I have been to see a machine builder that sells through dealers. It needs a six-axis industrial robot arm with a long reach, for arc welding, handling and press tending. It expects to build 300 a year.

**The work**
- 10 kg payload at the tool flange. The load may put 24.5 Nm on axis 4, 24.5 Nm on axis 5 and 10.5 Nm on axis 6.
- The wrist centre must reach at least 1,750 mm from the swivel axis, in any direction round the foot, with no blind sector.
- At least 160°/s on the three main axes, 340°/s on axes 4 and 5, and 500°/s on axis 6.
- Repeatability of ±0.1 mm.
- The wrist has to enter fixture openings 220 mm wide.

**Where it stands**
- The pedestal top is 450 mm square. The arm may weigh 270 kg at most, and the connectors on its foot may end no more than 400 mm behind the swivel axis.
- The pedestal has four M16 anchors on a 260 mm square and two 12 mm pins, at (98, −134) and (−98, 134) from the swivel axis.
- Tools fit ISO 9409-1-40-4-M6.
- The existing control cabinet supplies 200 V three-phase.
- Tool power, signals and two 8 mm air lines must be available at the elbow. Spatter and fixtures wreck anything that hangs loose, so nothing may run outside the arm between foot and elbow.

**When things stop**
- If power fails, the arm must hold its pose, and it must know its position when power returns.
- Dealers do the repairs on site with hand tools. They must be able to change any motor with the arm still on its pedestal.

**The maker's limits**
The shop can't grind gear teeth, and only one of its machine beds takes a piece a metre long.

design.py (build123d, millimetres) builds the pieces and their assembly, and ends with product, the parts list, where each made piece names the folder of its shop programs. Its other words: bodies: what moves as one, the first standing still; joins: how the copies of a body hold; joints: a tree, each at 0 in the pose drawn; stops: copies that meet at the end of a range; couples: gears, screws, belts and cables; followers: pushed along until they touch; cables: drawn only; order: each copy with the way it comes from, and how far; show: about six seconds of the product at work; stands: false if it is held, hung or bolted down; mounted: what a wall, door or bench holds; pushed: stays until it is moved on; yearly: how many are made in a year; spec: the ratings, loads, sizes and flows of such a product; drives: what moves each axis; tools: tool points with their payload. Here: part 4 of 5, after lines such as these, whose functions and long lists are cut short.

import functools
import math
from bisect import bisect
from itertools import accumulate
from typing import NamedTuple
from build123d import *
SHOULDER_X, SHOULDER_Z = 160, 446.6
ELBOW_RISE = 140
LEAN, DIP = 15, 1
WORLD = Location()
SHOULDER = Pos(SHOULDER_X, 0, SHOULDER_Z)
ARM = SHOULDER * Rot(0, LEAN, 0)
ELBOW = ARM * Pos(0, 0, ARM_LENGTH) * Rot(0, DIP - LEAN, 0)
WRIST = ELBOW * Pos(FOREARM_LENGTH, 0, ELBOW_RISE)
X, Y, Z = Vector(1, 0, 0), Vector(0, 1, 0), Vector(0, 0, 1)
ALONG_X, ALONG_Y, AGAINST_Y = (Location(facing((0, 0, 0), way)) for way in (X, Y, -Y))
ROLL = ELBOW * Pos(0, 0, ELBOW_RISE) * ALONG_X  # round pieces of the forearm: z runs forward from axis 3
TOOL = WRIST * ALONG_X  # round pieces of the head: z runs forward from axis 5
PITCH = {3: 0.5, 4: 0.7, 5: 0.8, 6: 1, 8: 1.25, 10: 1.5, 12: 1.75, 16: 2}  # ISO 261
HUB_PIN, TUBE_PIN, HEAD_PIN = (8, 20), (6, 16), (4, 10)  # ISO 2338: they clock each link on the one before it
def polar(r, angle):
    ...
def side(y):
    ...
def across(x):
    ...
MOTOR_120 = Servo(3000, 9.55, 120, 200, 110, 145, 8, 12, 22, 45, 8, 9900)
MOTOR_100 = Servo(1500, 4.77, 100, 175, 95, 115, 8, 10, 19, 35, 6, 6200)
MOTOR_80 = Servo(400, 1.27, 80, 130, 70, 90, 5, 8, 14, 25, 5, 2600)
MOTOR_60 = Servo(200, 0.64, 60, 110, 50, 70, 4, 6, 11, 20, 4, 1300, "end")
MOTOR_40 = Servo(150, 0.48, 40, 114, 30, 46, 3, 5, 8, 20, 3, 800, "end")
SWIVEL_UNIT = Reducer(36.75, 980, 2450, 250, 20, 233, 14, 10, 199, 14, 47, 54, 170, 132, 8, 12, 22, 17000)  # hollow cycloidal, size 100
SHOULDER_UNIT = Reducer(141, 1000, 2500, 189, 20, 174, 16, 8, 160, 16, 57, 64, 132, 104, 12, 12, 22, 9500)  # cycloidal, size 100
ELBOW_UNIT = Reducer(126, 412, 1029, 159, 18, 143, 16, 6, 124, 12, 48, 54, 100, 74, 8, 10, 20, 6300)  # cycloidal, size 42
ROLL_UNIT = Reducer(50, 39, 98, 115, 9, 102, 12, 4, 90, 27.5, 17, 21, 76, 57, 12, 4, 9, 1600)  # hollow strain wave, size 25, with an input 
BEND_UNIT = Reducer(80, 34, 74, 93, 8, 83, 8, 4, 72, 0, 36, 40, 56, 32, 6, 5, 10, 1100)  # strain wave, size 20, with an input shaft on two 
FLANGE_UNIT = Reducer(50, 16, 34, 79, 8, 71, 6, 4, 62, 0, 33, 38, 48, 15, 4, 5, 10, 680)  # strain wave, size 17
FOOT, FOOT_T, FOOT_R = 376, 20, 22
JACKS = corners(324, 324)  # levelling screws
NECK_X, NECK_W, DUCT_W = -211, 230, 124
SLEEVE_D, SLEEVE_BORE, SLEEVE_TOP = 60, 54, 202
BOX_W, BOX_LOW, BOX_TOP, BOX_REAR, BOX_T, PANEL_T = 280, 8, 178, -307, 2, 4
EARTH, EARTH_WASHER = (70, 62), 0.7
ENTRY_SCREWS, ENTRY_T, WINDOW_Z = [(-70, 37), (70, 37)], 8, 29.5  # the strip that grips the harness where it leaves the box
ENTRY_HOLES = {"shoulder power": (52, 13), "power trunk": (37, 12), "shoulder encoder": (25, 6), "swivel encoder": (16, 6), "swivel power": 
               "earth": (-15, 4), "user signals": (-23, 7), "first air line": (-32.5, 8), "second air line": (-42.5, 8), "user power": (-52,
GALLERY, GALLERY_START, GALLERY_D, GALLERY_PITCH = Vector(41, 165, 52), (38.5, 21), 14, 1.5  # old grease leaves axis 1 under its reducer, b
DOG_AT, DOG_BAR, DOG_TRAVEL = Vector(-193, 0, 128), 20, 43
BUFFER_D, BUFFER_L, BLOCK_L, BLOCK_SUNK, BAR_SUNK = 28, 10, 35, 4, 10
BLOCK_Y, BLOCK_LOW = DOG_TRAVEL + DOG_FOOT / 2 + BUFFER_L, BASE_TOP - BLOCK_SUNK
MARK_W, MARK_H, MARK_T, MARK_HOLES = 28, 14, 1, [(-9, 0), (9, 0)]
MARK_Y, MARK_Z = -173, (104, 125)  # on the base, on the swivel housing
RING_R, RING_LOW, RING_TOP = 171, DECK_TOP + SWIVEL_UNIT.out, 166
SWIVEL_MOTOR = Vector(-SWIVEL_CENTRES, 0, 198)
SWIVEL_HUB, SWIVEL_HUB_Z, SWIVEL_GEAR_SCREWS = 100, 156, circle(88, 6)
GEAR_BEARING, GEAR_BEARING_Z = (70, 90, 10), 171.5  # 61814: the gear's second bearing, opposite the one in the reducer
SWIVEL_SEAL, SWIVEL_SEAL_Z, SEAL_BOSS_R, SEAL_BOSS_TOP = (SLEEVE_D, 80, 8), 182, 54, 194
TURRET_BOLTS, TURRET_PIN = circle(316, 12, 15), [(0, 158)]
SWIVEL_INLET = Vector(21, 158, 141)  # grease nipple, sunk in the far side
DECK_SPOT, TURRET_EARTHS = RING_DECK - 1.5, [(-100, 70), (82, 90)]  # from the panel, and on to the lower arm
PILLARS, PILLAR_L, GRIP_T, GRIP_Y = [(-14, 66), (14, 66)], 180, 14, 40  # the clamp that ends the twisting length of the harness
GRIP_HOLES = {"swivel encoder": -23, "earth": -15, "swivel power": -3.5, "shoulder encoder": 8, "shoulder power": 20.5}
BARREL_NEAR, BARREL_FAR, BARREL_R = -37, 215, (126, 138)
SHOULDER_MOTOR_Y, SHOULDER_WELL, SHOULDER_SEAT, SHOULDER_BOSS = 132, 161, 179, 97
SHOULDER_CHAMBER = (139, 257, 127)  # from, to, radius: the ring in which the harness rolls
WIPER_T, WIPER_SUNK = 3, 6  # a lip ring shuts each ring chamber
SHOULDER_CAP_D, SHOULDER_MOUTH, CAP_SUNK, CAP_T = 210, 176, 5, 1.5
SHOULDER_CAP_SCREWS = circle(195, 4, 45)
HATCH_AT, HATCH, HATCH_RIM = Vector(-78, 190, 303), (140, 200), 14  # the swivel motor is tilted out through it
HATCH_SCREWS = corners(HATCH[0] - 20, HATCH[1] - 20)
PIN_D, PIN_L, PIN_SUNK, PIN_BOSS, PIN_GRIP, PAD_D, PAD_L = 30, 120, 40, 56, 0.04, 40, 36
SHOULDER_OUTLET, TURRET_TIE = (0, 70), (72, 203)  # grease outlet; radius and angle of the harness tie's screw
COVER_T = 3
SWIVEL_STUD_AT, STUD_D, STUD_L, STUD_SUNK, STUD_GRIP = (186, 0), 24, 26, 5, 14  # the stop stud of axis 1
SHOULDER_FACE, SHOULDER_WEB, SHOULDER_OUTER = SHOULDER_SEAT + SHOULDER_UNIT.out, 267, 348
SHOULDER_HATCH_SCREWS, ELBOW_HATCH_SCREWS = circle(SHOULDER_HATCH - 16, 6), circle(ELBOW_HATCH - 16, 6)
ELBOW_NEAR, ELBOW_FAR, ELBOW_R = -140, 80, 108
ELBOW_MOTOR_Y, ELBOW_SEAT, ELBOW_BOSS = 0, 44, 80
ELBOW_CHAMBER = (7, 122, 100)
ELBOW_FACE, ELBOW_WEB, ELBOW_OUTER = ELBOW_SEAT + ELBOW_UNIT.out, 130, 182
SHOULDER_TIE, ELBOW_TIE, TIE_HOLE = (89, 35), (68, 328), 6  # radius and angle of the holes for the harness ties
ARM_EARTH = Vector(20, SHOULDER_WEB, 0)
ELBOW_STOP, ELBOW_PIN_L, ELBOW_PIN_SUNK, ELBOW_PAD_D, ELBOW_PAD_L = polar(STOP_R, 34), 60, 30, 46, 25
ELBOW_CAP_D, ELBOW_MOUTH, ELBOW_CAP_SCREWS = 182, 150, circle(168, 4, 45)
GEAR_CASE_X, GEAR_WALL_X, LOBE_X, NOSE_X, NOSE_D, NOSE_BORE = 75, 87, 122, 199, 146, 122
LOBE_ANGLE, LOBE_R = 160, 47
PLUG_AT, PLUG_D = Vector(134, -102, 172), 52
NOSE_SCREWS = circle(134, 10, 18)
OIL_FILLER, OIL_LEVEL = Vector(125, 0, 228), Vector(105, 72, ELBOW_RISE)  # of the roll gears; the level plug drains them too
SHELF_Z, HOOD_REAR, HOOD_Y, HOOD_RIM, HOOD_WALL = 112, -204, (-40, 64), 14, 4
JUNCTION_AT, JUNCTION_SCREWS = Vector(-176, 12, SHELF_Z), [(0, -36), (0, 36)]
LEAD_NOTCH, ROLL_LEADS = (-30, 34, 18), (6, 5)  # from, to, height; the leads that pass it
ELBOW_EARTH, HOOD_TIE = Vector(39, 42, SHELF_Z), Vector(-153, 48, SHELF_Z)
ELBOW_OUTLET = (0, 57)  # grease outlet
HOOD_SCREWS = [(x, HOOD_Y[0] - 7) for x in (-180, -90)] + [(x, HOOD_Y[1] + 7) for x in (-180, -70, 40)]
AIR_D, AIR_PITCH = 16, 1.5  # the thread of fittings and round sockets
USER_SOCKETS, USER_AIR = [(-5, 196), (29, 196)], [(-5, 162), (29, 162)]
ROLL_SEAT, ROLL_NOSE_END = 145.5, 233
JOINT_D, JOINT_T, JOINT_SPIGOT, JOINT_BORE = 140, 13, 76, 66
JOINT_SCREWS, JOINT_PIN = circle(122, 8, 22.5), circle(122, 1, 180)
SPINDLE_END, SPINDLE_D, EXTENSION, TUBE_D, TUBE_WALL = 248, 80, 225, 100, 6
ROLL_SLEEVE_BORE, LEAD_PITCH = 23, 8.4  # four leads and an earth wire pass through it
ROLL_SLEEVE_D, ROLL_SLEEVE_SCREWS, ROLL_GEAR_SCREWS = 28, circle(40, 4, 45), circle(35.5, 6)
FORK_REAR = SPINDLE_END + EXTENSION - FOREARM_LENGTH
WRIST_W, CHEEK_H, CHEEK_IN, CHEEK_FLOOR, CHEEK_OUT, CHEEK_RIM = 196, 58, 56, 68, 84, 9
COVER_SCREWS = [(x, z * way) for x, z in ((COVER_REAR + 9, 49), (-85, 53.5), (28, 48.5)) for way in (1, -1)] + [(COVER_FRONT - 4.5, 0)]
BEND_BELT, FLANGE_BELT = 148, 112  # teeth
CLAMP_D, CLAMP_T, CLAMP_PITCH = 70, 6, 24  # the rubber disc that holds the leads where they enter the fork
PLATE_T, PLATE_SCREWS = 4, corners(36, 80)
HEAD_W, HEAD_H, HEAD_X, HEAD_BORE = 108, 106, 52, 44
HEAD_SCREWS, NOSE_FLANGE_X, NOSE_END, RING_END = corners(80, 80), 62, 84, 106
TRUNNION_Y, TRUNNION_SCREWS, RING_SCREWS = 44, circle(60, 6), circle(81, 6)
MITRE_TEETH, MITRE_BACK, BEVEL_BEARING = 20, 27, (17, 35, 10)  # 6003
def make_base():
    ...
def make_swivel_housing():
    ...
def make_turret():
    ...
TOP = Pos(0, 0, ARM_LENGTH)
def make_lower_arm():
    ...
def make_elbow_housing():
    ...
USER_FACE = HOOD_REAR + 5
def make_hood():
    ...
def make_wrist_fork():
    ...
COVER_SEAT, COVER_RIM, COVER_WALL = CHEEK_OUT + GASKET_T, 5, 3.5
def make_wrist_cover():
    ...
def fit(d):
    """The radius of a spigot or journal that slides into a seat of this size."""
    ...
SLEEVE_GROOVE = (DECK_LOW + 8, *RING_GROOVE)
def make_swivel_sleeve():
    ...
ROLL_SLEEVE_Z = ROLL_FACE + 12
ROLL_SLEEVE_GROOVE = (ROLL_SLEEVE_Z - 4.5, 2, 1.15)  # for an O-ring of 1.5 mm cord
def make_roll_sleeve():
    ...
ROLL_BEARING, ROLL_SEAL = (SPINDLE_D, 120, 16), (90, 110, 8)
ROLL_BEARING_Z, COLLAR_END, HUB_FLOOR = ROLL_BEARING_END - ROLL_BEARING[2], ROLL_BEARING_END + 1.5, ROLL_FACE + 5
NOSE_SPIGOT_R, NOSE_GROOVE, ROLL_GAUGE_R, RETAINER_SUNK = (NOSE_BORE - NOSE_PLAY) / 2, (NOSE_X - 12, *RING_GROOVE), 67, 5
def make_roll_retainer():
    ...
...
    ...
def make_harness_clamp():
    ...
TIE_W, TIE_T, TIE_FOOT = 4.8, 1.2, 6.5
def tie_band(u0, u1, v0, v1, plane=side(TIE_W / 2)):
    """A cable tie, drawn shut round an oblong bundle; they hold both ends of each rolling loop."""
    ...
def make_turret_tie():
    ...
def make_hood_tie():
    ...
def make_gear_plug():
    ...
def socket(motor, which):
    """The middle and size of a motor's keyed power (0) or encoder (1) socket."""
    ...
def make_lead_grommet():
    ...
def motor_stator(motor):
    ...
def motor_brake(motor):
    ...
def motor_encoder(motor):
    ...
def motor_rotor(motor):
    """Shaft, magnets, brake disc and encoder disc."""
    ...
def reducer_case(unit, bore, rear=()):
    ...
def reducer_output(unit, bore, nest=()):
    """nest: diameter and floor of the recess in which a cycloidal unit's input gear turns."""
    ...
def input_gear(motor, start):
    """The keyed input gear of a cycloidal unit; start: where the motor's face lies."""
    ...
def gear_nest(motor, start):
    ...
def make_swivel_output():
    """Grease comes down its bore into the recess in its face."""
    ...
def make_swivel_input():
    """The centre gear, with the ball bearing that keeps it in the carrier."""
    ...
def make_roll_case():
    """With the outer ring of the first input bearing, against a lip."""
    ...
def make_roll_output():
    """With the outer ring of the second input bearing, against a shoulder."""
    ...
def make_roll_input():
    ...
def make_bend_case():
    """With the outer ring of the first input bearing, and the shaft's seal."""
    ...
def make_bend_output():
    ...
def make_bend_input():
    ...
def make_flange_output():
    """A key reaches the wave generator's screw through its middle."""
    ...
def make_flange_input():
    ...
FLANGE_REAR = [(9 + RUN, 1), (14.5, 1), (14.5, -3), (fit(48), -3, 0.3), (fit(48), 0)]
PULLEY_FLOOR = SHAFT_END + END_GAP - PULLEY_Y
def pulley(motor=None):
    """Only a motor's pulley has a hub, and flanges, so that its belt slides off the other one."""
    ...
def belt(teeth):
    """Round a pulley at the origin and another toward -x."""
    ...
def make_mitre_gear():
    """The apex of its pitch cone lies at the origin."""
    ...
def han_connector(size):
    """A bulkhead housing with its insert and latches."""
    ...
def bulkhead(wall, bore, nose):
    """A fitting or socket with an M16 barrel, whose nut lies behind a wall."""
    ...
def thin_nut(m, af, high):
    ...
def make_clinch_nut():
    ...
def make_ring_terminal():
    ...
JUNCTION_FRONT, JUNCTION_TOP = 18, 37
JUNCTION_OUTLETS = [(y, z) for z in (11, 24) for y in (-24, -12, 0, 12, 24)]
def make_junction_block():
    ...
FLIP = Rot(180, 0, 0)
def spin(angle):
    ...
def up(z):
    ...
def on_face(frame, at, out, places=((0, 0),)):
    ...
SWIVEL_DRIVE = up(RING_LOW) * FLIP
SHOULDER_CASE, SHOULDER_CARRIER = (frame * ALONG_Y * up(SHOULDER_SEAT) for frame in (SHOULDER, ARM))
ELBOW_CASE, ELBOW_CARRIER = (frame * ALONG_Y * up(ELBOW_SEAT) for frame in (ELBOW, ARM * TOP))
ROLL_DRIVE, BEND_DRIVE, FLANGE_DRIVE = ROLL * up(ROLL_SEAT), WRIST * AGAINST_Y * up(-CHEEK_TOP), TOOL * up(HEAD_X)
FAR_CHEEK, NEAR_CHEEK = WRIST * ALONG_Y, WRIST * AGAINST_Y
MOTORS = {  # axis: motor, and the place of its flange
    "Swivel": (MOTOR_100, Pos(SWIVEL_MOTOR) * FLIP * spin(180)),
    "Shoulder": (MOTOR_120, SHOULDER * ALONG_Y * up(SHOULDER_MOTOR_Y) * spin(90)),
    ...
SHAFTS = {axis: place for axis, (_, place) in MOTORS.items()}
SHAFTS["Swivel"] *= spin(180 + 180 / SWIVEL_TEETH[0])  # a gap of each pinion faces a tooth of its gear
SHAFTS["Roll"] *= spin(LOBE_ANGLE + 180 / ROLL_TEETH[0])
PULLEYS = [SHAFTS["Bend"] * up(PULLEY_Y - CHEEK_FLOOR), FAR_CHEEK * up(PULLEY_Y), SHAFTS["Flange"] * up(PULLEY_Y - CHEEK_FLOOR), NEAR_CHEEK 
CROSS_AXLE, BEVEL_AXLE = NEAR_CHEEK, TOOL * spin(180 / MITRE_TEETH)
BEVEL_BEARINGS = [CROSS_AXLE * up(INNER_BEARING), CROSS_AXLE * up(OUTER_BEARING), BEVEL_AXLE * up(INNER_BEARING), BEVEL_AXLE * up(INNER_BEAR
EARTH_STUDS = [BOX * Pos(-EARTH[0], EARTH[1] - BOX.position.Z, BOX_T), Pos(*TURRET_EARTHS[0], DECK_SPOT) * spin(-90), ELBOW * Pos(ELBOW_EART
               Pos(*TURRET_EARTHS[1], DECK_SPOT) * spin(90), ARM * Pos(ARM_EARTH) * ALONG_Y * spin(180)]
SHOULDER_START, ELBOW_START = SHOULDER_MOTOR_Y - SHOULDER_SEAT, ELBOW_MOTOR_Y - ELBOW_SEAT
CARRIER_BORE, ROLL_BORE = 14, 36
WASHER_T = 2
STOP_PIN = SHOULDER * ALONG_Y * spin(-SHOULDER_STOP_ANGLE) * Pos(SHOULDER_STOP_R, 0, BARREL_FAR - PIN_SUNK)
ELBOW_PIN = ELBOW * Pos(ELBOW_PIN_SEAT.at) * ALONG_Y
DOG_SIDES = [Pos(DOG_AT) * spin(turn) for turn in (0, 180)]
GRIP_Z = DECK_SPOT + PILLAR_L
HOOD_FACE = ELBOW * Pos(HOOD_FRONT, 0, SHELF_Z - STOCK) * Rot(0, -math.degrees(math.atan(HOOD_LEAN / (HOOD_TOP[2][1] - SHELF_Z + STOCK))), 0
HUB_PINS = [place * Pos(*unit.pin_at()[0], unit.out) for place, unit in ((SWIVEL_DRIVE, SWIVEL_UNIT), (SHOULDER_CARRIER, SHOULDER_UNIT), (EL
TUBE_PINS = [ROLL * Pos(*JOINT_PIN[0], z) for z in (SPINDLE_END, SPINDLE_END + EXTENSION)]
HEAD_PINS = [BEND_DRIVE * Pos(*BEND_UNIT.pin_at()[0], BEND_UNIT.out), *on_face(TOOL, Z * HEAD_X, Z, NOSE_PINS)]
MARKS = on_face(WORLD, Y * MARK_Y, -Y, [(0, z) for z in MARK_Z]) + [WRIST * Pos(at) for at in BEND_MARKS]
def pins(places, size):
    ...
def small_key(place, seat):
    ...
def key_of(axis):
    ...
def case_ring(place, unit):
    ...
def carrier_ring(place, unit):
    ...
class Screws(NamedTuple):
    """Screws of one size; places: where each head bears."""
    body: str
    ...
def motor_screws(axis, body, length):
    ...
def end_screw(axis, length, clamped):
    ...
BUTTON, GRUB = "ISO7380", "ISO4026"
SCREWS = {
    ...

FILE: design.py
    "Earth screw": Screws("base", 6, 12, on_face(WORLD, X * (NECK_X - BOX_T - EARTH_WASHER - 1), -X, [EARTH])),
    "Entry screw": Screws("base", 5, 20, on_face(WORLD, X * (NECK_X - BOX_T - ENTRY_T), -X, ENTRY_SCREWS)),
    "Board screw": Screws("base", 3, 6, on_face(BOX, Z * (STANDOFF_H + BATTERY_BOARD.t), Z, BOARD_POSTS), BUTTON),
    "Panel screw": Screws("base", 5, 10, on_face(PANEL, Z * PANEL_T, Z, PANEL_SCREWS), BUTTON),
    "Connector screw": Screws("base", 4, 8, on_face(PANEL, Z * (PANEL_T + 4), Z, HAN_SCREWS)),
    "Swivel case bolt": Screws("turret", 10, 40, on_face(SWIVEL_DRIVE, Z * SWIVEL_UNIT.flange, Z, SWIVEL_UNIT.bolts())),
    "Swivel gear screw": Screws("swivel input", 6, 16, on_face(WORLD, Z * (SWIVEL_HUB_Z + 6.5), Z, SWIVEL_GEAR_SCREWS)),
    "Swivel motor screw": motor_screws("Swivel", "turret", 25),
    "Swivel end screw": end_screw("Swivel", 12, 0.5 + WASHER_T),
    "Turret earth screw": Screws("turret", 6, 12, [EARTH_STUDS[1] * up(EARTH_WASHER + 1)]),
    "Link earth screw": Screws("turret", 6, 12, [EARTH_STUDS[4] * up(EARTH_WASHER + 1)]),
    "Harness clamp screw": Screws("turret", 8, 25, on_face(WORLD, Z * (GRIP_Z + GRIP_T), Z, PILLARS)),
    "Turret bolt": Screws("turret", 10, 55, on_face(WORLD, Z * (RING_LOW + 10), -Z, TURRET_BOLTS)),
    "Turret mark screw": Screws("turret", 3, 6, on_face(WORLD, (0, MARK_Y - MARK_T, MARK_Z[1]), -Y, MARK_HOLES), BUTTON),
    "Swivel stop screw": Screws("turret", 10, 25, on_face(WORLD, Z * (RING_TOP + STUD_SUNK - STUD_GRIP), -Z, [SWIVEL_STUD_AT])),
    "Turret cover screw": Screws("turret", 5, 10, on_face(WORLD, HATCH_AT + Y * COVER_T, Y, HATCH_SCREWS), BUTTON),
    "Shoulder case bolt": Screws("turret", 8, 35, on_face(SHOULDER_CASE, Z * SHOULDER_UNIT.flange, Z, SHOULDER_UNIT.bolts())),
    "Shoulder motor screw": motor_screws("Shoulder", "turret", 25),
    "Shoulder end screw": end_screw("Shoulder", 25, 14),
    "Shoulder cap screw": Screws("turret", 4, 8, on_face(SHOULDER, Y * (BARREL_NEAR + CAP_SUNK - CAP_T), -Y, SHOULDER_CAP_SCREWS), BUTTON),
    "Shoulder grease plug": Screws("turret", 8, 8, on_face(SHOULDER, Y * SHOULDER_MOTOR_Y, -Y, [SHOULDER_OUTLET]), GRUB),
    "Turret tie screw": Screws("turret", 5, 14, on_face(SHOULDER, Y * (SHOULDER_MOTOR_Y - TIE_FOOT), -Y, [polar(*TURRET_TIE)])),
    "Shoulder carrier bolt": Screws("arm", 12, 45, on_face(ARM, Y * SHOULDER_WEB, Y, SHOULDER_UNIT.out_bolts())),
    "Arm earth screw": Screws("arm", 6, 12, [EARTH_STUDS[5] * up(EARTH_WASHER + 1)]),
    "Shoulder cover screw": Screws("arm", 5, 10, on_face(ARM, Y * (SHOULDER_OUTER + COVER_T), Y, SHOULDER_HATCH_SCREWS), BUTTON),
    "Elbow carrier bolt": Screws("arm", 10, 50, on_face(ARM * TOP, Y * ELBOW_WEB, Y, ELBOW_UNIT.out_bolts())),
    "Elbow cover screw": Screws("arm", 5, 10, on_face(ARM * TOP, Y * (ELBOW_OUTER + COVER_T), Y, ELBOW_HATCH_SCREWS), BUTTON),
    "Elbow case bolt": Screws("elbow", 6, 30, on_face(ELBOW_CASE, Z * ELBOW_UNIT.flange, Z, ELBOW_UNIT.bolts())),
    "Elbow motor screw": motor_screws("Elbow", "elbow", 25),
    "Elbow end screw": end_screw("Elbow", 25, 14),
    "Elbow cap screw": Screws("elbow", 4, 8, on_face(ELBOW, Y * (ELBOW_NEAR + CAP_SUNK - CAP_T), -Y, ELBOW_CAP_SCREWS), BUTTON),
    "Oil plug": Screws("elbow", 8, 8, on_face(ELBOW, OIL_FILLER, Z) + on_face(ELBOW, OIL_LEVEL, Y), GRUB),
    "Elbow grease plug": Screws("elbow", 8, 8, on_face(ELBOW, Y * ELBOW_MOTOR_Y, -Y, [ELBOW_OUTLET]), GRUB),
    "Hood tie screw": Screws("elbow", 5, 12, on_face(ELBOW, HOOD_TIE + Z * 5, Z)),
    "Junction screw": Screws("elbow", 4, 10, on_face(ELBOW, JUNCTION_AT + Z * 4, Z, JUNCTION_SCREWS)),
    "Elbow earth screw": Screws("elbow", 6, 10, [EARTH_STUDS[2] * up(EARTH_WASHER + 1)]),
    "Hood screw": Screws("elbow", 5, 14, on_face(ELBOW, Z * (SHELF_Z + 7), Z, HOOD_SCREWS)),
    "Roll case screw": Screws("elbow", 4, 16, on_face(ROLL_DRIVE, Z * 0, -Z, ROLL_UNIT.bolts())),
    "Roll nose screw": Screws("elbow", 5, 40, on_face(ROLL, Z * (ROLL_NOSE_END - RETAINER_SUNK), Z, NOSE_SCREWS)),
    "Roll motor screw": motor_screws("Roll", "elbow", 16),
    "Roll end screw": end_screw("Roll", 12, 0.5 + WASHER_T),
    "Roll gear screw": Screws("roll input", 3, 25, on_face(ROLL * spin(LOBE_ANGLE), Z * ROLL_GEAR[0][1], -Z, ROLL_GEAR_SCREWS)),
    "Spindle screw": Screws("forearm", 4, 20, on_face(ROLL, Z * ROLL_SLEEVE_Z, Z, ROLL_UNIT.out_bolts())),
    "Roll sleeve screw": Screws("forearm", 3, 8, on_face(ROLL, Z * (ROLL_SLEEVE_Z + 4), Z, ROLL_SLEEVE_SCREWS)),
    "Extension bolt": Screws("forearm", 8, 25, on_face(ROLL, Z * (SPINDLE_END + JOINT_T), Z, JOINT_SCREWS)),
    "Wrist bolt": Screws("forearm", 8, 25, on_face(TOOL, Z * (FORK_REAR + JOINT_T), Z, JOINT_SCREWS)),
    "Bend case screw": Screws("forearm", 4, 16, on_face(FAR_CHEEK, Z * CHEEK_TOP, Z, BEND_UNIT.bolts())),
    "Cheek screw": Screws("forearm", 4, 16, on_face(NEAR_CHEEK, Z * CHEEK_TOP, Z, BEND_UNIT.bolts())),
    "Bend motor screw": motor_screws("Bend", "forearm", 10),
    "Flange motor screw": motor_screws("Flange", "forearm", 8),
    "Bend end screw": end_screw("Bend", 8, END_GAP + END_WASHER[2]),
    "Flange end screw": end_screw("Flange", 8, END_GAP + END_WASHER[2]),
    "Bend input screw": Screws("bend input", 3, 8, [PULLEYS[1] * up(PULLEY_FLOOR + END_WASHER[2])]),
    "Cross shaft screw": Screws("cross shaft", 3, 8, [PULLEYS[3] * up(PULLEY_FLOOR + END_WASHER[2])]),
    "Generator screw": Screws("flange input", 3, 10, [BEVEL_AXLE * up(HEAD_X + WAVE_TOP)]),
    "Fork mark screw": Screws("forearm", 3, 6, on_face(MARKS[3], Z * MARK_T, Z, MARK_HOLES), BUTTON),
    "Head mark screw": Screws("head", 3, 6, on_face(MARKS[2], Z * MARK_T, Z, MARK_HOLES), BUTTON),
    "Bend plate screw": Screws("forearm", 4, 10, on_face(MOTORS["Bend"][1], Z * PLATE_T, Z, PLATE_SCREWS)),
    "Flange plate screw": Screws("forearm", 4, 10, on_face(MOTORS["Flange"][1], Z * PLATE_T, Z, PLATE_SCREWS)),
    "Wrist earth screw": Screws("forearm", 6, 12, [EARTH_STUDS[3] * up(EARTH_WASHER + 1)]),
    "Far cover screw": Screws("forearm", 4, 12, on_face(FAR_CHEEK, Z * (COVER_SEAT + COVER_RIM), Z, COVER_SCREWS), BUTTON),
    "Near cover screw": Screws("forearm", 4, 12, on_face(NEAR_CHEEK, Z * (COVER_SEAT + COVER_RIM), Z, COVER_SCREWS), BUTTON),
    "Head screw": Screws("head", 5, 20, on_face(WRIST, Y * HEAD_WALL, -Y, BEND_UNIT.out_bolts())),
    "Trunnion screw": Screws("head", 4, 12, on_face(NEAR_CHEEK, Z * (HEAD_W / 2 - 4.5), Z, TRUNNION_SCREWS)),
    "Flange case screw": Screws("head", 4, 16, on_face(FLANGE_DRIVE, Z * FLANGE_UNIT.flange, Z, FLANGE_UNIT.bolts())),
    "Nose screw": Screws("head", 6, 20, on_face(TOOL, Z * NOSE_FLANGE_X, Z, HEAD_SCREWS)),
    "Nose ring screw": Screws("head", 3, 25, on_face(TOOL, Z * (RING_END - 3.4), Z, RING_SCREWS)),
    "Grease plug": Screws("head", 8, 8, [p for at, out in HEAD_PLUGS for p in on_face(WRIST, at, out)], GRUB),
    "Tool flange screw": Screws("flange", 5, 20, on_face(TOOL, Z * (FLANGE_STEP - 5.5), Z, FLANGE_UNIT.out_bolts())),
}
MITRE_GRUB = 5  # it bears on the key
MITRE_GRUBS = [on_face(p, (MITRE_KEY.at.X + MITRE_KEY.height + MITRE_GRUB, 0, MITRE_SCREW), X)[0] for p in (CROSS_AXLE, BEVEL_AXLE)]


def screws(name):
    row = SCREWS[name]
    shape = {BUTTON: button_screw, GRUB: set_screw}.get(row.standard, cap_screw)(row.m, row.length)
    return [place * shape for place in row.places]


if __name__ == "__main__":
    assembly = Compound(children=[
        make_base(),  # Base-1
        make_swivel_sleeve(),  # Swivel sleeve-1
        up(SLEEVE_GROOVE[0] + SLEEVE_GROOVE[1] / 2) * o_ring(SLEEVE_D - 3, 2),  # Swivel sleeve ring-1
        *[p * thin_nut(16, 24, 8) for p in on_face(WORLD, Z * (FOOT_T - 1), Z, JACKS)],  # Lock nut
        *[p * make_zero_mark() for p in MARKS],  # Zero mark
        *[p * set_screw(GALLERY_D, 8) for p in on_face(WORLD, GALLERY, Y)],  # Swivel grease plug
        *[p * make_stop_block() for p in DOG_SIDES],  # Stop block
        Pos(DOG_AT) * ALONG_Y * up(0.5 - BLOCK_Y - BAR_SUNK) * dowel(2 * fit(DOG_BAR), 2 * (BLOCK_Y + BAR_SUNK) - 1),  # Stop bar-1
        *[p * ALONG_Y * up(BLOCK_Y - BUFFER_L) * ring(DOG_BAR - 0.6, BUFFER_D, BUFFER_L) for p in DOG_SIDES],  # Stop buffer
        Pos(DOG_AT) * make_stop_dog(),  # Stop dog-1
        *pins(HUB_PINS, HUB_PIN),  # Hub pin
        *pins(TUBE_PINS, TUBE_PIN),  # Tube pin
        *pins(HEAD_PINS, HEAD_PIN),  # Head pin
        BOX * make_connector_box(),  # Connector box-1
        *[BOX * Location(across(x)) * make_box_side() for x in (-BOX_W / 2, BOX_W / 2 - BOX_T)],  # Box side
        BOX * up(BOX_DEEP - 0.1) * make_panel_gasket(),  # Panel gasket-1
        *[p * make_clinch_nut() for p in on_face(BOX, Z * (BOX_DEEP - BOX_T), -Z, PANEL_SCREWS)],  # Clinch nut
        *[p * ring(3, STANDOFF_HOLE, STANDOFF_H) for p in on_face(BOX, Z * 0, Z, BOARD_POSTS)],  # Standoff
        BOX * Pos(*BOARD_AT, STANDOFF_H) * make_battery_board(),  # Battery board-1
        *[p * ring(6.4, 11, EARTH_WASHER) for p in EARTH_STUDS],  # Earth washer
        *[p * up(EARTH_WASHER) * make_ring_terminal() for p in EARTH_STUDS],  # Earth terminal
        Pos(NECK_X - BOX_T - ENTRY_T, 0, 0) * make_cable_entry(),  # Cable entry-1
        PANEL * make_connector_panel(),  # Connector panel-1
        PANEL * Pos(*HAN["16B"][0], PANEL_T) * han_connector("16B"),  # Motor connector-1
        PANEL * Pos(*HAN["10B"][0], PANEL_T) * han_connector("10B"),  # Encoder connector-1
        PANEL * Pos(*HAN["6B signal"][0], PANEL_T) * han_connector("6B signal"),  # User signal connector-1
        PANEL * Pos(*HAN["6B power"][0], PANEL_T) * han_connector("6B power"),  # User power connector-1
        *[p * bulkhead(PANEL_T, 8, 22) for p in on_face(PANEL, Z * PANEL_T, Z, AIR_INLETS)],  # Air inlet
        *[p * thin_nut(AIR_D, 24, 8) for p in on_face(PANEL, Z * 0, -Z, AIR_INLETS)],  # Air inlet nut
        SWIVEL_DRIVE * reducer_case(SWIVEL_UNIT, SWIVEL_UNIT.out_d),  # Swivel reducer case-1
        SWIVEL_DRIVE * make_swivel_output(),  # Swivel reducer output-1
        SWIVEL_DRIVE * make_swivel_input(),  # Swivel reducer input-1
        case_ring(SWIVEL_DRIVE, SWIVEL_UNIT),  # Swivel case ring-1
        carrier_ring(SWIVEL_DRIVE, SWIVEL_UNIT),  # Swivel carrier ring-1
        make_swivel_gear(),  # Swivel gear-1
        up(GEAR_BEARING_Z) * bearing_outer(*GEAR_BEARING),  # Gear bearing outer-1
        up(GEAR_BEARING_Z) * bearing_inner(*GEAR_BEARING),  # Gear bearing inner-1
        make_swivel_housing(),  # Swivel housing-1
        *[p * make_clamp_pillar() for p in on_face(WORLD, Z * DECK_SPOT, Z, PILLARS)],  # Clamp pillar
        up(GRIP_Z) * make_harness_clamp(),  # Harness clamp-1
        up(SWIVEL_SEAL_Z + SWIVEL_SEAL[2]) * FLIP * lip_seal(*SWIVEL_SEAL),  # Swivel seal-1
        MOTORS["Swivel"][1] * motor_stator(MOTOR_100),  # Swivel stator-1
        MOTORS["Swivel"][1] * motor_brake(MOTOR_100),  # Swivel brake-1
        MOTORS["Swivel"][1] * motor_encoder(MOTOR_100),  # Swivel encoder-1
        SHAFTS["Swivel"] * motor_rotor(MOTOR_100),  # Swivel rotor-1
        key_of("Swivel"),  # Swivel key-1
        SHAFTS["Swivel"] * make_swivel_pinion(),  # Swivel pinion-1
        SHAFTS["Swivel"] * up(MOTOR_100.reach + 0.5) * ring(6.6, 22, WASHER_T),  # Swivel washer-1
        make_turret(),  # Turret-1
        *[p * make_swivel_stop() for p in on_face(WORLD, Z * (RING_TOP + STUD_SUNK), -Z, [SWIVEL_STUD_AT])],  # Swivel stop
        *[p * make_turret_cover() for p in on_face(WORLD, HATCH_AT, Y)],  # Turret cover
        *[p * make_grease_nipple() for p in (Pos(SWIVEL_INLET) * ALONG_Y, ARM * ALONG_Y * up(SHOULDER_WEB), ARM * TOP * ALONG_Y * up(ELBOW_WEB))],  # Grease nipple
        SHOULDER_CASE * reducer_case(SHOULDER_UNIT, SHOULDER_UNIT.out_d),  # Shoulder reducer case-1
        SHOULDER_CARRIER * reducer_output(SHOULDER_UNIT, CARRIER_BORE, gear_nest(MOTOR_120, SHOULDER_START)),  # Shoulder reducer output-1
        SHAFTS["Shoulder"] * up(-SHOULDER_START) * input_gear(MOTOR_120, SHOULDER_START),  # Shoulder reducer input-1
        case_ring(SHOULDER_CASE, SHOULDER_UNIT),  # Shoulder case ring-1
        carrier_ring(SHOULDER_CARRIER, SHOULDER_UNIT),  # Shoulder carrier ring-1
        MOTORS["Shoulder"][1] * motor_stator(MOTOR_120),  # Shoulder stator-1
        MOTORS["Shoulder"][1] * motor_brake(MOTOR_120),  # Shoulder brake-1
        MOTORS["Shoulder"][1] * motor_encoder(MOTOR_120),  # Shoulder encoder-1
        SHAFTS["Shoulder"] * motor_rotor(MOTOR_120),  # Shoulder rotor-1
        key_of("Shoulder"),  # Shoulder key-1
        SHOULDER * ALONG_Y * up(BARREL_NEAR + CAP_SUNK - SHOULDER_CAP_RISE) * make_shoulder_cap(),  # Shoulder cap-1
        STOP_PIN * dowel(PIN_D, PIN_L),  # Shoulder stop-1
        STOP_PIN * up(PIN_L - PAD_L - 3) * ring(PIN_D - 0.6, PAD_D, PAD_L),  # Shoulder stop pad-1
        SHOULDER * ALONG_Y * spin(-TURRET_TIE[1]) * make_turret_tie(),  # Turret tie-1
        SHOULDER * ALONG_Y * up(BARREL_FAR - WIPER_SUNK) * wiper_ring(SHOULDER_CHAMBER),  # Shoulder wiper-1
        ARM * make_lower_arm(),  # Lower arm-1
        ARM * ALONG_Y * spin(-SHOULDER_TIE[1]) * tie_band(SHOULDER_TIE[0] + 1.8, 121.3, 228, 277),  # Shoulder tie-1
        ARM * TOP * ALONG_Y * spin(-ELBOW_TIE[1]) * tie_band(ELBOW_TIE[0] + 1.8, 98.5, 105, 141.5),  # Elbow tie-1
        ARM * ALONG_Y * up(SHOULDER_OUTER) * make_shoulder_cover(),  # Shoulder cover-1
        ARM * TOP * ALONG_Y * up(ELBOW_OUTER) * make_elbow_cover(),  # Elbow cover-1
        ELBOW * make_elbow_housing(),  # Elbow housing-1
        ELBOW_CASE * reducer_case(ELBOW_UNIT, ELBOW_UNIT.out_d),  # Elbow reducer case-1
        ELBOW_CARRIER * reducer_output(ELBOW_UNIT, CARRIER_BORE, gear_nest(MOTOR_100, ELBOW_START)),  # Elbow reducer output-1
        SHAFTS["Elbow"] * up(-ELBOW_START) * input_gear(MOTOR_100, ELBOW_START),  # Elbow reducer input-1
        case_ring(ELBOW_CASE, ELBOW_UNIT),  # Elbow case ring-1
        carrier_ring(ELBOW_CARRIER, ELBOW_UNIT),  # Elbow carrier ring-1
        MOTORS["Elbow"][1] * motor_stator(MOTOR_100),  # Elbow stator-1
        MOTORS["Elbow"][1] * motor_brake(MOTOR_100),  # Elbow brake-1
        MOTORS["Elbow"][1] * motor_encoder(MOTOR_100),  # Elbow encoder-1
        SHAFTS["Elbow"] * motor_rotor(MOTOR_100),  # Elbow rotor-1
        key_of("Elbow"),  # Elbow key-1
        ELBOW * ALONG_Y * up(ELBOW_NEAR + CAP_SUNK - ELBOW_CAP_RISE) * make_elbow_cap(),  # Elbow cap-1
        ELBOW_PIN * dowel(PIN_D, ELBOW_PIN_L),  # Elbow stop-1
        ELBOW_PIN * up(ELBOW_PIN_L - ELBOW_PAD_L - 2) * ring(PIN_D - 0.6, ELBOW_PAD_D, ELBOW_PAD_L),  # Elbow stop pad-1
        ELBOW * ALONG_Y * up(ELBOW_FAR - WIPER_SUNK) * wiper_ring(ELBOW_CHAMBER),  # Elbow wiper-1
        ELBOW * make_hood(),  # Hood-1
        HOOD_FACE * make_hood_gasket(),  # Hood gasket-1
        ELBOW * Location(side(HOOD_Y[0] + HOOD_WALL)) * make_lead_grommet(),  # Lead grommet-1
        ELBOW * Pos(HOOD_TIE) * make_hood_tie(),  # Hood tie-1
        ELBOW * Pos(JUNCTION_AT) * make_junction_block(),  # Junction block-1
        *[p * bulkhead(0, 8, 14) for p in on_face(ELBOW, X * USER_FACE, -X, USER_SOCKETS)],  # User socket
        *[p * bulkhead(0, 8, 18) for p in on_face(ELBOW, X * USER_FACE, -X, USER_AIR)],  # Air outlet
        ELBOW * Pos(PLUG_AT) * ALONG_X * make_gear_plug(),  # Gear plug-1
        ROLL * up(GEAR_WALL_X - 7) * lip_seal(ROLL_SLEEVE_D, 40, 7),  # Roll sleeve seal-1
        MOTORS["Roll"][1] * motor_stator(MOTOR_80),  # Roll stator-1
        MOTORS["Roll"][1] * motor_brake(MOTOR_80),  # Roll brake-1
        MOTORS["Roll"][1] * motor_encoder(MOTOR_80),  # Roll encoder-1
        SHAFTS["Roll"] * motor_rotor(MOTOR_80),  # Roll rotor-1
        key_of("Roll"),  # Roll key-1
        SHAFTS["Roll"] * make_roll_pinion(),  # Roll pinion-1
        SHAFTS["Roll"] * up(MOTOR_80.reach + 0.5) * ring(5.5, 18, WASHER_T),  # Roll washer-1
        ROLL * spin(LOBE_ANGLE) * make_roll_gear(),  # Roll gear-1
        ROLL_DRIVE * make_roll_case(),  # Roll reducer case-1
        ROLL_DRIVE * make_roll_output(),  # Roll reducer output-1
        ROLL_DRIVE * spin(LOBE_ANGLE) * make_roll_input(),  # Roll reducer input-1
        ROLL * make_roll_nose(),  # Roll nose-1
        ROLL * up(NOSE_GROOVE[0] + NOSE_GROOVE[1] / 2) * o_ring(NOSE_BORE - 3, 2),  # Roll nose ring-1
        ROLL * make_roll_hub(),  # Roll hub-1
        ROLL * up(ROLL_BEARING_Z) * roller_outer(*ROLL_BEARING),  # Roll bearing outer-1
        ROLL * up(ROLL_BEARING_Z) * roller_inner(*ROLL_BEARING),  # Roll bearing inner-1
        ROLL * make_roll_retainer(),  # Roll retainer-1
        ROLL * up(ROLL_NOSE_END) * FLIP * lip_seal(*ROLL_SEAL),  # Roll seal-1
        ROLL * make_roll_spindle(),  # Roll spindle-1
        ROLL * make_roll_sleeve(),  # Roll sleeve-1
        ROLL * up(ROLL_SLEEVE_GROOVE[0] + ROLL_SLEEVE_GROOVE[1] / 2) * o_ring(ROLL_SLEEVE_D - 2.5, 1.5),  # Roll sleeve ring-1
        ROLL * up(SPINDLE_END) * make_extension(),  # Extension-1

        WRIST * make_wrist_fork(),  # Wrist fork-1
        TOOL * up(FORK_REAR - 4) * make_lead_clamp(),  # Lead clamp-1
        *[p * up(CHEEK_OUT - 0.1) * make_wrist_gasket() for p in (FAR_CHEEK, NEAR_CHEEK)],  # Wrist gasket
        *[p * make_wrist_cover() for p in (FAR_CHEEK, NEAR_CHEEK)],  # Wrist cover
        MOTORS["Bend"][1] * make_bend_motor_plate(),  # Bend motor plate-1
        MOTORS["Bend"][1] * motor_stator(MOTOR_60),  # Bend stator-1
        MOTORS["Bend"][1] * motor_brake(MOTOR_60),  # Bend brake-1
        MOTORS["Bend"][1] * motor_encoder(MOTOR_60),  # Bend encoder-1
        SHAFTS["Bend"] * motor_rotor(MOTOR_60),  # Bend rotor-1
        MOTORS["Flange"][1] * make_flange_motor_plate(),  # Flange motor plate-1
        MOTORS["Flange"][1] * motor_stator(MOTOR_40),  # Flange stator-1
        MOTORS["Flange"][1] * motor_brake(MOTOR_40),  # Flange brake-1
        MOTORS["Flange"][1] * motor_encoder(MOTOR_40),  # Flange encoder-1
        SHAFTS["Flange"] * motor_rotor(MOTOR_40),  # Flange rotor-1
        PULLEYS[0] * pulley(MOTOR_60),  # Bend pulley-1
        PULLEYS[2] * pulley(MOTOR_40),  # Flange pulley-1
        *[p * pulley() for p in PULLEYS[1::2]],  # Plain pulley
        key_of("Bend"),  # Bend motor key-1
        key_of("Flange"),  # Flange motor key-1
        *[small_key(cheek_side, PULLEY_KEY) for cheek_side in (FAR_CHEEK, NEAR_CHEEK)],  # Pulley key
        *[p * up(PULLEY_FLOOR) * ring(*END_WASHER) for p in PULLEYS],  # Pulley washer
        FAR_CHEEK * up(BELT_Y) * belt(BEND_BELT),  # Bend belt-1
        NEAR_CHEEK * up(BELT_Y) * belt(FLANGE_BELT),  # Flange belt-1
        BEND_DRIVE * make_bend_case(),  # Bend reducer case-1
        BEND_DRIVE * make_bend_output(),  # Bend reducer output-1
        BEND_DRIVE * make_bend_input(),  # Bend reducer input-1
        WRIST * make_head(),  # Head-1
        NEAR_CHEEK * make_trunnion(),  # Trunnion-1
        NEAR_CHEEK * make_bearing_cheek(),  # Bearing cheek-1
        NEAR_CHEEK * up(CHEEK_BEARING_Y) * bearing_outer(*CHEEK_BEARING),  # Cheek bearing outer-1
        NEAR_CHEEK * up(CHEEK_BEARING_Y) * bearing_inner(*CHEEK_BEARING),  # Cheek bearing inner-1
        NEAR_CHEEK * up(CHEEK_SHOULDER - WAVE_H) * make_wave_washer(),  # Wave washer-1
        CROSS_AXLE * up(CROSS_SEAL_Y + CROSS_SEAL[2]) * FLIP * lip_seal(*CROSS_SEAL),  # Cross shaft seal-1
        CROSS_AXLE * make_cross_shaft(),  # Cross shaft-1
        BEVEL_AXLE * make_bevel_shaft(),  # Bevel shaft-1
        *[p * bearing_outer(*BEVEL_BEARING) for p in BEVEL_BEARINGS],  # Bevel bearing outer
        *[p * bearing_inner(*BEVEL_BEARING) for p in BEVEL_BEARINGS],  # Bevel bearing inner
        *[p * make_circlip() for p in (CROSS_AXLE * up(TRUNNION_END), BEVEL_AXLE * up(BEVEL_END))],  # Circlip
        *[p * make_mitre_gear() for p in (CROSS_AXLE, BEVEL_AXLE)],  # Mitre gear
        *[p * up(MITRE_BACK) * ring(*MITRE_SHIM) for p in (CROSS_AXLE, BEVEL_AXLE)],  # Mitre shim
        *[p * set_screw(4, MITRE_GRUB) for p in MITRE_GRUBS],  # Mitre set screw
        *[small_key(axle, MITRE_KEY) for axle in (CROSS_AXLE, BEVEL_AXLE)],  # Mitre key
        small_key(BEVEL_AXLE, WAVE_KEY),  # Flange key-1
        FLANGE_DRIVE * reducer_case(FLANGE_UNIT, 2 * FLANGE_REAR[0][0], FLANGE_REAR),  # Flange reducer case-1
        FLANGE_DRIVE * make_flange_output(),  # Flange reducer output-1
        TOOL * Pos(*DRIVE_PIN_AT, FLANGE_FACE - DRIVE_PIN[1] / 2) * dowel(*DRIVE_PIN),  # Flange pin-1
        BEVEL_AXLE * up(HEAD_X) * make_flange_input(),  # Flange reducer input-1
        TOOL * make_nose_housing(),  # Nose housing-1
        TOOL * make_nose_ring(),  # Nose ring-1
        TOOL * up(RING_END) * FLIP * lip_seal(*FLANGE_SEAL),  # Flange seal-1
        TOOL * make_tool_flange(),  # Tool flange-1
        *screws("Levelling screw"),  # Levelling screw
        *screws("Lug screw"),  # Lug screw
        *screws("Swivel sleeve screw"),  # Swivel sleeve screw
        *screws("Swivel carrier bolt"),  # Swivel carrier bolt
        *screws("Base mark screw"),  # Base mark screw
        *screws("Stop block screw"),  # Stop block screw
        *screws("Box screw"),  # Box screw
        *screws("Earth screw"),  # Earth screw
        *screws("Entry screw"),  # Entry screw
        *screws("Board screw"),  # Board screw
        *screws("Panel screw"),  # Panel screw
        *screws("Connector screw"),  # Connector screw
        *screws("Swivel case bolt"),  # Swivel case bolt
        *screws("Swivel gear screw"),  # Swivel gear screw
        *screws("Swivel motor screw"),  # Swivel motor screw
        *screws("Swivel end screw"),  # Swivel end screw
        *screws("Turret earth screw"),  # Turret earth screw
        *screws("Link earth screw"),  # Link earth screw
        *screws("Harness clamp screw"),  # Harness clamp screw
        *screws("Turret bolt"),  # Turret bolt
        *screws("Turret mark screw"),  # Turret mark screw
        *screws("Swivel stop screw"),  # Swivel stop screw
        *screws("Turret cover screw"),  # Turret cover screw
        *screws("Shoulder case bolt"),  # Shoulder case bolt
        *screws("Shoulder motor screw"),  # Shoulder motor screw
        *screws("Shoulder end screw"),  # Shoulder end screw
        *screws("Shoulder cap screw"),  # Shoulder cap screw
        *screws("Shoulder grease plug"),  # Shoulder grease plug
        *screws("Turret tie screw"),  # Turret tie screw
        *screws("Shoulder carrier bolt"),  # Shoulder carrier bolt
        *screws("Arm earth screw"),  # Arm earth screw
        *screws("Shoulder cover screw"),  # Shoulder cover screw
        *screws("Elbow carrier bolt"),  # Elbow carrier bolt
        *screws("Elbow cover screw"),  # Elbow cover screw
        *screws("Elbow case bolt"),  # Elbow case bolt
        *screws("Elbow motor screw"),  # Elbow motor screw
        *screws("Elbow end screw"),  # Elbow end screw
        *screws("Elbow cap screw"),  # Elbow cap screw
        *screws("Oil plug"),  # Oil plug
        *screws("Elbow grease plug"),  # Elbow grease plug
        *screws("Hood tie screw"),  # Hood tie screw
        *screws("Junction screw"),  # Junction screw
        *screws("Elbow earth screw"),  # Elbow earth screw
        *screws("Hood screw"),  # Hood screw
        *screws("Roll case screw"),  # Roll case screw
        *screws("Roll nose screw"),  # Roll nose screw
        *screws("Roll motor screw"),  # Roll motor screw
        *screws("Roll end screw"),  # Roll end screw
        *screws("Roll gear screw"),  # Roll gear screw
        *screws("Spindle screw"),  # Spindle screw
        *screws("Roll sleeve screw"),  # Roll sleeve screw
        *screws("Extension bolt"),  # Extension bolt
        *screws("Wrist bolt"),  # Wrist bolt
        *screws("Bend case screw"),  # Bend case screw
        *screws("Cheek screw"),  # Cheek screw
        *screws("Bend motor screw"),  # Bend motor screw
        *screws("Flange motor screw"),  # Flange motor screw
        *screws("Bend end screw"),  # Bend end screw
        *screws("Flange end screw"),  # Flange end screw
        *screws("Bend input screw"),  # Bend input screw
        *screws("Cross shaft screw"),  # Cross shaft screw
        *screws("Generator screw"),  # Generator screw
        *screws("Fork mark screw"),  # Fork mark screw
        *screws("Head mark screw"),  # Head mark screw
        *screws("Bend plate screw"),  # Bend plate screw
        *screws("Flange plate screw"),  # Flange plate screw
        *screws("Wrist earth screw"),  # Wrist earth screw
        *screws("Far cover screw"),  # Far cover screw
        *screws("Near cover screw"),  # Near cover screw
        *screws("Head screw"),  # Head screw
        *screws("Trunnion screw"),  # Trunnion screw
        *screws("Flange case screw"),  # Flange case screw
        *screws("Nose screw"),  # Nose screw
        *screws("Nose ring screw"),  # Nose ring screw
        *screws("Grease plug"),  # Grease plug
        *screws("Tool flange screw"),  # Tool flange screw
    ])

# ================================================================ the harness
def stations(body, frame, *points):
    return [(body, (frame * Pos(p)).position) for p in points]


def cable(d, finish, route):
    """A cable along (body, corner) stations; each corner is rounded as widely as its neighbours allow."""
    ways = [b - a for (_, a), (_, b) in zip(route, route[1:])]
    room = [w.length / (1.02 if k in (0, len(ways) - 1) else 2) for k, w in enumerate(ways)]
    through = [[*route[0], ways[0].normalized()]]
    for (body, corner), a, b, *free in zip(route[1:], ways, ways[1:], room, room[1:]):
        reach = min(*free, 120 * math.tan(math.radians(a.get_angle(b)) / 2))
        for point, way in ((corner - a.normalized() * reach, a), (corner + b.normalized() * reach, b)):
            if (point - through[-1][1]).length > 5 and (point - route[-1][1]).length > 5:
                through.append([body, point, way.normalized()])
    return {"d": d, "finish": finish, "through": [*through, [*route[-1], ways[-1].normalized()]]}


def coil(r, *marks):
    """Corners round a y axis, from each (angle, y) to the next."""
    rows = [marks[0]]
    for (a, y), (b, w) in zip(marks, marks[1:]):
        count = math.ceil(abs(b - a) / 22)
        rows += [(a + (b - a) * k / count, y + (w - y) * k / count) for k in range(1, count + 1)]
    return [(polar(r * 1.011, angle)[0], y, polar(r * 1.011, angle)[1]) for angle, y in rows]


def hairpin(r, angle, turn, y, half):
    """The corners of the bend that rolls in a ring chamber; turn: the way round that it points; half: from the first leg to the middle."""
    wide = 1 / math.cos(math.radians(22.5))
    rows = [(angle + turn * math.degrees(abs(half) * wide * math.sin(math.radians(a)) / r), y - half * wide * math.cos(math.radians(a))) for a in (22.5, 67.5, 112.5, 157.5)]
    corner = r / math.cos(0.35 * half * wide / r)
    return [(polar(corner, a)[0], w, polar(corner, a)[1]) for a, w in rows]


INSERT_X, ENTRY_X, RAMP = BOX_REAR + 18 - PANEL_T, NECK_X - BOX_T - ENTRY_T, 42
# Where it rolls, the harness is loose fine-strand cores, 2.6 across at most, in greased low-friction sleeves: each core bends at 12 diameters or more
LOOP_HALVES, SHOULDER_LAYERS, ELBOW_LAYERS = ((50, 40, 32), (45, 37, 29, 22)), (107, 117), (86.4, 95)  # radii of the bends in each layer; radii of the layers
SHOULDER_LOOP, ELBOW_LOOP = -85, 390
BOX_SLACK = {  # the corners of each lead's service loop: the panel is drawn back to wire it and to change the cell
    "shoulder power": [(-252, 48, 158), (-300, -26, 94)], "power trunk": [(-246, 92, 166), (-254, -26, 124)], "swivel power": [(-226, 74, 168), (-270, -48, 142)],
    "shoulder encoder": [(-218, 78, 68), (-216, -16, 96)], "swivel encoder": [(-278, -70, 64), (-212, -16, 84)], "encoder trunk": [(-230, 10, 102), (-262, -40, 94)],
    "user power": [(-262, -136, 114), (-214, -106, 122)], "user signals": [(-272, -108, 100), (-240, -56, 148)], "first air line": [(-270, 68, 52), (-294, 24, 20)], "second air line": [(-256, -106, 122), (-254, -128, 50)],
    "earth": [(-256, 122, 50), (-214, -18, 74)], "base earth": [(-214, 136, 94), (-254, 134, 172)], "battery": [(-256, 84, 46), (-222, 70, 96)],
}
HOOD_SLACK = {  # likewise, so that the hood can be lifted off the junction block
    "user power": [(-58, 38, 166), (-98, -16, 246)], "user signals": [(-92, 16, 246), (-160, -10, 224)], "first air line": [(-30, 22, 120), (-50, -14, 200)], "second air line": [(-68, 0, 146), (-126, -26, 154)],
}


def lead(name, finish, pin, lane, onward):
    """From a pin of the panel through the entry strip and under the deck, and up the swivel sleeve; it twists between the strip and its clamp or tie in the turret."""
    (y, z), (window, d), (u, v) = pin, ENTRY_HOLES[name], lane
    low = 7 if u > 3 else 18
    base = stations("base", WORLD, (INSERT_X, y, z), (INSERT_X + 3 * d + 2, y, z), *BOX_SLACK[name], (ENTRY_X - 40, window, WINDOW_Z), (ENTRY_X + 40, window, WINDOW_Z), (u - 84, v, low), (u, v, low))
    return cable(d, finish, base + stations("turret", WORLD, (u, v, SLEEVE_TOP + 48)) + onward)


def clamped(name, finish, pin, lane, top, turn, onward):
    """A lead that ends in the turret: up through the harness clamp to a height, and across to the place where it turns down."""
    x = GRIP_HOLES[name]
    return lead(name, finish, pin, lane, stations("turret", WORLD, (x, GRIP_Y, GRIP_Z - 32), (x, GRIP_Y, top), *[(*turn, top)] * bool(turn)) + onward)


def round_shoulder(layer, nest):
    """From the turret through the shoulder's ring chamber, to the room behind the lower arm's web."""
    half, r, middle = LOOP_HALVES[layer][nest], SHOULDER_LAYERS[layer], sum(SHOULDER_CHAMBER[:2]) / 2
    bend, entry = hairpin(r, SHOULDER_LOOP, -1, middle, half), middle - max(half, LOOP_HALVES[1][2]) - RAMP
    return (stations("turret", SHOULDER, (-60 - 14 * layer, entry - 14, -112), *coil(r, (205, entry), (140, middle - half), (SHOULDER_LOOP + 14, middle - half)), *bend[:2])
            + stations("arm", SHOULDER, *bend[2:])
            + stations("arm", ARM, *coil(r, (SHOULDER_LOOP + LEAN + 14, middle + half), (14, middle + half), (60, middle + half + RAMP + 2))))


def up_to_hood(layer, nest, top):
    """On through the lower arm and the elbow's ring chamber, and up through the tie under the hood."""
    half, r, middle = LOOP_HALVES[layer][nest], ELBOW_LAYERS[layer], sum(ELBOW_CHAMBER[:2]) / 2
    x, lift, bend = 14 * layer, half - LOOP_HALVES[0][1], hairpin(r, ELBOW_LOOP, 1, middle, -half)
    return (round_shoulder(layer, nest)
            + stations("arm", ARM, (x - 6, 291 + lift, 128 + x / 2), (x + 10, 294 + lift, 250), (x + 20, 258 + lift, 420), (x - 24, 194 + lift, 590), (x - 30, 170 + lift, 672 - x))
            + stations("arm", ARM * TOP, *coil(r, (296, middle + half + RAMP), (354, middle + half), (ELBOW_LOOP + LEAN - DIP - 11, middle + half)))
            + stations("arm", ELBOW, *bend[:2])
            + stations("elbow", ELBOW, *bend[2:], *coil(r, (ELBOW_LOOP - 11, middle - half), (180, middle - half)), *[(-105 - 10 * layer, middle - half + 17, z) for z in (72, top)]))


def in_hood(*points):
    return stations("elbow", ELBOW, *points)


def outlet(column, row, *points):
    """From a socket on the front of the junction block."""
    at = JUNCTION_AT + Vector(JUNCTION_FRONT, *JUNCTION_OUTLETS[5 * row + column])
    return in_hood(at, at + X * 24, *points)


def to_socket(axis, body, which, way, run):
    """The last two corners of a lead that meets a motor's socket from a side, given in the motor's axes."""
    motor, place = MOTORS[axis]
    at, size = socket(motor, which)
    face = at + way * abs(size.dot(way)) / 2
    return stations(body, place, face + way * run, face)


def to_earth(body, stud, run):
    """The last two corners of a wire that ends in a ring terminal."""
    return stations(body, stud * up(EARTH_WASHER + 2.5), Y * run, Y * 16)


def to_junction(layer, y, top):
    return up_to_hood(layer, 0, top) + in_hood(*[(JUNCTION_AT.X, y, z) for z in (top, JUNCTION_AT.Z + JUNCTION_TOP)])


def user_line(name, finish, pin, lane, layer, nest, fitting):
    """From the panel to a socket or fitting in the rear of the hood."""
    return lead(name, finish, pin, lane, up_to_hood(layer, nest, SHELF_Z + 50) + in_hood(*HOOD_SLACK[name], (USER_FACE + 38, *fitting), (USER_FACE + 14, *fitting)))


def to_wrist(column, row, *points):
    """Through the roll sleeve and the extension, in which it twists, to the clamp in the fork; the earth wire, from the last column, lies in the middle."""
    u, v = (column - 2.5, row - 0.5) if column < 4 else (0, 0)
    aside = [] if column < 4 else [(-112, 12, SHELF_Z + 24)]
    return (outlet(column, row, *aside, *[(x, LEAD_PITCH * u, ELBOW_RISE + LEAD_PITCH * v) for x in (-40, SPINDLE_END)])
            + stations("forearm", WRIST, *[(x, CLAMP_PITCH * u, CLAMP_PITCH * v) for x in (FORK_REAR - 40, -340)], *points))


POWER, SIGNAL, AIR, BOND = "black rubber", "grey plastic", "blue plastic", "green plastic"
# Supply rails; all but the cell's come through breakers from the controller's cabinet, whose two-channel stop circuit cuts the first two:
#   200 V three-phase from six servo amplifiers; peak 28, 55, 28, 8.5, 4.8 and 3.6 A for axes 1 to 6: motor connector
#     axes 1 and 3 on 40 A contacts and 1.5 mm2 (9 A at rated torque), axis 2 on doubled 40 A contacts and 2.5 mm2 (18 A), axes 4 to 6 on 10 A contacts and 0.75 mm2
#   24 V 3 A from the brake relays, a pair in each power lead: motor connector
#   5 V 1.5 A and a serial pair for each encoder, from its amplifier: encoder connector
#   3.6 V 0.2 mA from the fused cell on the battery board, which keeps the six encoders counting: encoder connector
#   user power 60 V 5 A, user signals 24 V and two air lines at 6 bar: from the panel to the rear of the hood
#   protective earth: studs on base, swivel housing, lower arm, elbow housing and wrist fork, so that no bond rests on a bearing, and a core in each power lead
# Each motor reports its winding's PTC through its encoder, and its amplifier trips on it.
# Axes 1 and 2 have leads of their own; two trunks feed the junction block, and axes 3 to 6 are plugged in there.
CABLES = [
    clamped("swivel power", POWER, (88, 92), (0, 3), 428, (SWIVEL_MOTOR.X, 105), to_socket("Swivel", "turret", 0, Y, 41)),
    clamped("swivel encoder", SIGNAL, (30, 84), (-12, 11), 402, (SWIVEL_MOTOR.X + 29, 57), to_socket("Swivel", "turret", 1, -X, 19)),
    clamped("shoulder power", POWER, (89, 54), (11, 15), SHOULDER_Z, (), to_socket("Shoulder", "turret", 0, Y, 1)[1:]),
    clamped("shoulder encoder", SIGNAL, (42, 100), (-3, 20), 410, (), to_socket("Shoulder", "turret", 1, Y, 56)),
    lead("power trunk", POWER, (104, 72), (18, -2), to_junction(0, 12, 186)),
    lead("encoder trunk", SIGNAL, (30, 60), (9, -11), to_junction(1, -8, 176)),
    user_line("user power", POWER, (-92, 80), (-3, -21), 1, 1, USER_SOCKETS[0]),
    user_line("user signals", SIGNAL, (-36, 80), (-2, -8), 1, 2, USER_SOCKETS[1]),
    user_line("first air line", AIR, (-18, 139), (-13, -11), 0, 1, USER_AIR[0]),
    user_line("second air line", AIR, (-68, 139), (10, -20), 0, 2, USER_AIR[1]),
    cable(11, POWER, outlet(1, 0, (-104, -11, 78)) + to_socket("Elbow", "elbow", 0, Z, 52)),  # elbow motor and brake
    cable(6, SIGNAL, outlet(0, 0, (-112, -22, 84), (-62, -24, 46)) + to_socket("Elbow", "elbow", 1, -X, 36)),  # elbow encoder
    cable(ROLL_LEADS[0], POWER, outlet(1, 1) + to_socket("Roll", "elbow", 0, -X, 76)[:1] + to_socket("Roll", "elbow", 0, -X, 20)),  # roll motor and brake
    cable(ROLL_LEADS[1], SIGNAL, outlet(0, 1) + to_socket("Roll", "elbow", 1, -X, 64)[:1] + to_socket("Roll", "elbow", 1, -X, 20)),  # roll encoder
    cable(5, POWER, to_wrist(2, 0) + to_socket("Bend", "forearm", 0, -X, 44)),  # bend motor and brake
    cable(5, SIGNAL, to_wrist(2, 1, (-236, -47, 28)) + to_socket("Bend", "forearm", 1, -Y, 22)),  # bend encoder
    cable(5, POWER, to_wrist(3, 1, (-216, 51, 39)) + to_socket("Flange", "forearm", 0, Y, 33)),  # flange motor and brake
    cable(5, SIGNAL, to_wrist(3, 0, (-216, 51, -39)) + to_socket("Flange", "forearm", 1, -Y, 33)),  # flange encoder
    *[cable(2.4, finish, stations("base", BOX * Pos(way * PIN_PITCH, 0), (*BOARD_PLUG, STANDOFF_H + BATTERY_BOARD.t), (*BOARD_PLUG, 40))
            + stations("base", Pos(0, -way * PIN_PITCH), *BOX_SLACK["battery"], (INSERT_X + 18, 42, 112), (INSERT_X, 42, 112))) for way, finish in ((-1, "red plastic"), (1, "black plastic"))],  # battery feeds and their return
    cable(4, BOND, stations("base", WORLD, (INSERT_X, 106, 124), (INSERT_X + 14, 106, 124), *BOX_SLACK["base earth"]) + to_earth("base", EARTH_STUDS[0], 40)),  # protective earth
    clamped("earth", BOND, (108, 104), (-18, -3), 402, (TURRET_EARTHS[0][0] + 55, TURRET_EARTHS[0][1]), to_earth("turret", EARTH_STUDS[1], 55)),
    cable(4, BOND, to_earth("turret", EARTH_STUDS[4], 34)[::-1] + round_shoulder(1, 3) + stations("arm", ARM, (10, 288, 112), (ARM_EARTH.X, 296, 44)) + to_earth("arm", EARTH_STUDS[5], 30)),  # earth of the lower arm
    cable(4, BOND, outlet(4, 0, (-112, 14, SHELF_Z + 11)) + to_earth("elbow", EARTH_STUDS[2], 60)),  # earth of the elbow
    cable(3, BOND, to_wrist(4, 1, (-240, -34, -28), (-194.5, -36, -28)) + to_earth("forearm", EARTH_STUDS[3], 26)),  # earth of the wrist
]

# ================================================================ the product
ORANGE, DARK_RED, BLACK = "#ee6a28 paint", "#9a4a4e paint", "#141416 paint"
IRON, A356, ALU, GEAR_STEEL, SHAFT_STEEL, SHEET = "ductile iron", "aluminium A356", "aluminium 6061-T6", "case-hardening steel 16MnCr5", "steel C45", "steel DC01"
MADE = {
    "Base": (IRON, DARK_RED), "Connector box": (SHEET, DARK_RED), "Connector panel": ("mild steel S235", DARK_RED), "Battery board": ("FR4", "green plastic"), "Zero mark": ("stainless steel 304", "stainless steel"),
    "Swivel sleeve": (SHAFT_STEEL, "steel"), "Swivel gear": (GEAR_STEEL, "steel"), "Swivel pinion": (GEAR_STEEL, "steel"), "Swivel housing": (A356, ORANGE),
    "Turret": (IRON, ORANGE), "Turret cover": (SHEET, ORANGE), "Shoulder cap": ("aluminium 5052-H32", BLACK),
    "Lower arm": (IRON, ORANGE), "Shoulder cover": (SHEET, ORANGE), "Elbow cover": (SHEET, ORANGE),
    "Elbow housing": (A356, ORANGE), "Elbow cap": ("aluminium 5052-H32", BLACK), "Hood": (A356, ORANGE), "Lead grommet": ("rubber NBR", "black rubber"),
    "Roll gear": (GEAR_STEEL, "steel"), "Roll pinion": (GEAR_STEEL, "steel"), "Roll nose": (ALU, ORANGE), "Roll spindle": (SHAFT_STEEL, ORANGE), "Roll sleeve": (SHAFT_STEEL, "steel"), "Extension": (A356, ORANGE),
    "Wrist fork": (A356, ORANGE), "Wrist cover": (A356, ORANGE), "Wrist gasket": ("rubber NBR", "black rubber"), "Bend motor plate": ("mild steel S235", "zinc steel"), "Flange motor plate": ("mild steel S235", "zinc steel"),
    "Bearing cheek": (ALU, "aluminium"), "Head": (ALU, ORANGE), "Trunnion": (SHAFT_STEEL, "steel"), "Cross shaft": ("alloy steel 42CrMo4", "steel"), "Bevel shaft": ("alloy steel 42CrMo4", "steel"),
    "Nose housing": (ALU, ORANGE), "Nose ring": (ALU, BLACK), "Tool flange": ("alloy steel 42CrMo4", "blackened steel"), "Lead clamp": ("rubber NBR", "black rubber"),
    "Box side": (SHEET, DARK_RED), "Panel gasket": ("rubber NBR", "black rubber"), "Hood gasket": ("foam", "black rubber"), "Roll hub": (SHAFT_STEEL, "steel"), "Roll retainer": (ALU, ORANGE),
    "Swivel stop": ("alloy steel 42CrMo4", "blackened steel"), "Stop dog": ("alloy steel 42CrMo4", "blackened steel"), "Stop block": (SHAFT_STEEL, DARK_RED),
}
UNITS = {"Swivel": SWIVEL_UNIT, "Shoulder": SHOULDER_UNIT, "Elbow": ELBOW_UNIT, "Roll": ROLL_UNIT, "Bend": BEND_UNIT, "Flange": FLANGE_UNIT}
UNIT_SHARES = {"Swivel": (0.31, 0.62, 0.07), "Shoulder": (0.3, 0.67, 0.03), "Elbow": (0.35, 0.62, 0.03), "Roll": (0.57, 0.25, 0.18), "Bend": (0.62, 0.28, 0.1), "Flange": (0.62, 0.28, 0.1)}  # of the mass: case, output, input
UNIT_KINDS = {"Swivel": "hollow cycloidal reducer size 100", "Shoulder": "cycloidal reducer size 100", "Elbow": "cycloidal reducer size 42", "Roll": "hollow strain wave reducer size 25 with input shaft on two ball bearings, without output bearing",
              "Bend": "strain wave reducer size 20 with sealed input shaft on two ball bearings", "Flange": "strain wave reducer size 17"}


def threads(*features):
    return [{"male": False, "d": f.d, "pitch": f.pitch or PITCH[f.d], "from": p, "to": p - f.out * f.thread} for f in features for p in f.at]


def male(d, pitch, length):
    return [{"male": True, "d": d, "pitch": pitch, "from": [0, 0, 0], "to": [0, 0, -length]}]


def bought(name, material, grams, finish=None, **more):
    return {"bought": name, "material": material, "finish": finish or material, "grams": round(grams, 1), **more}
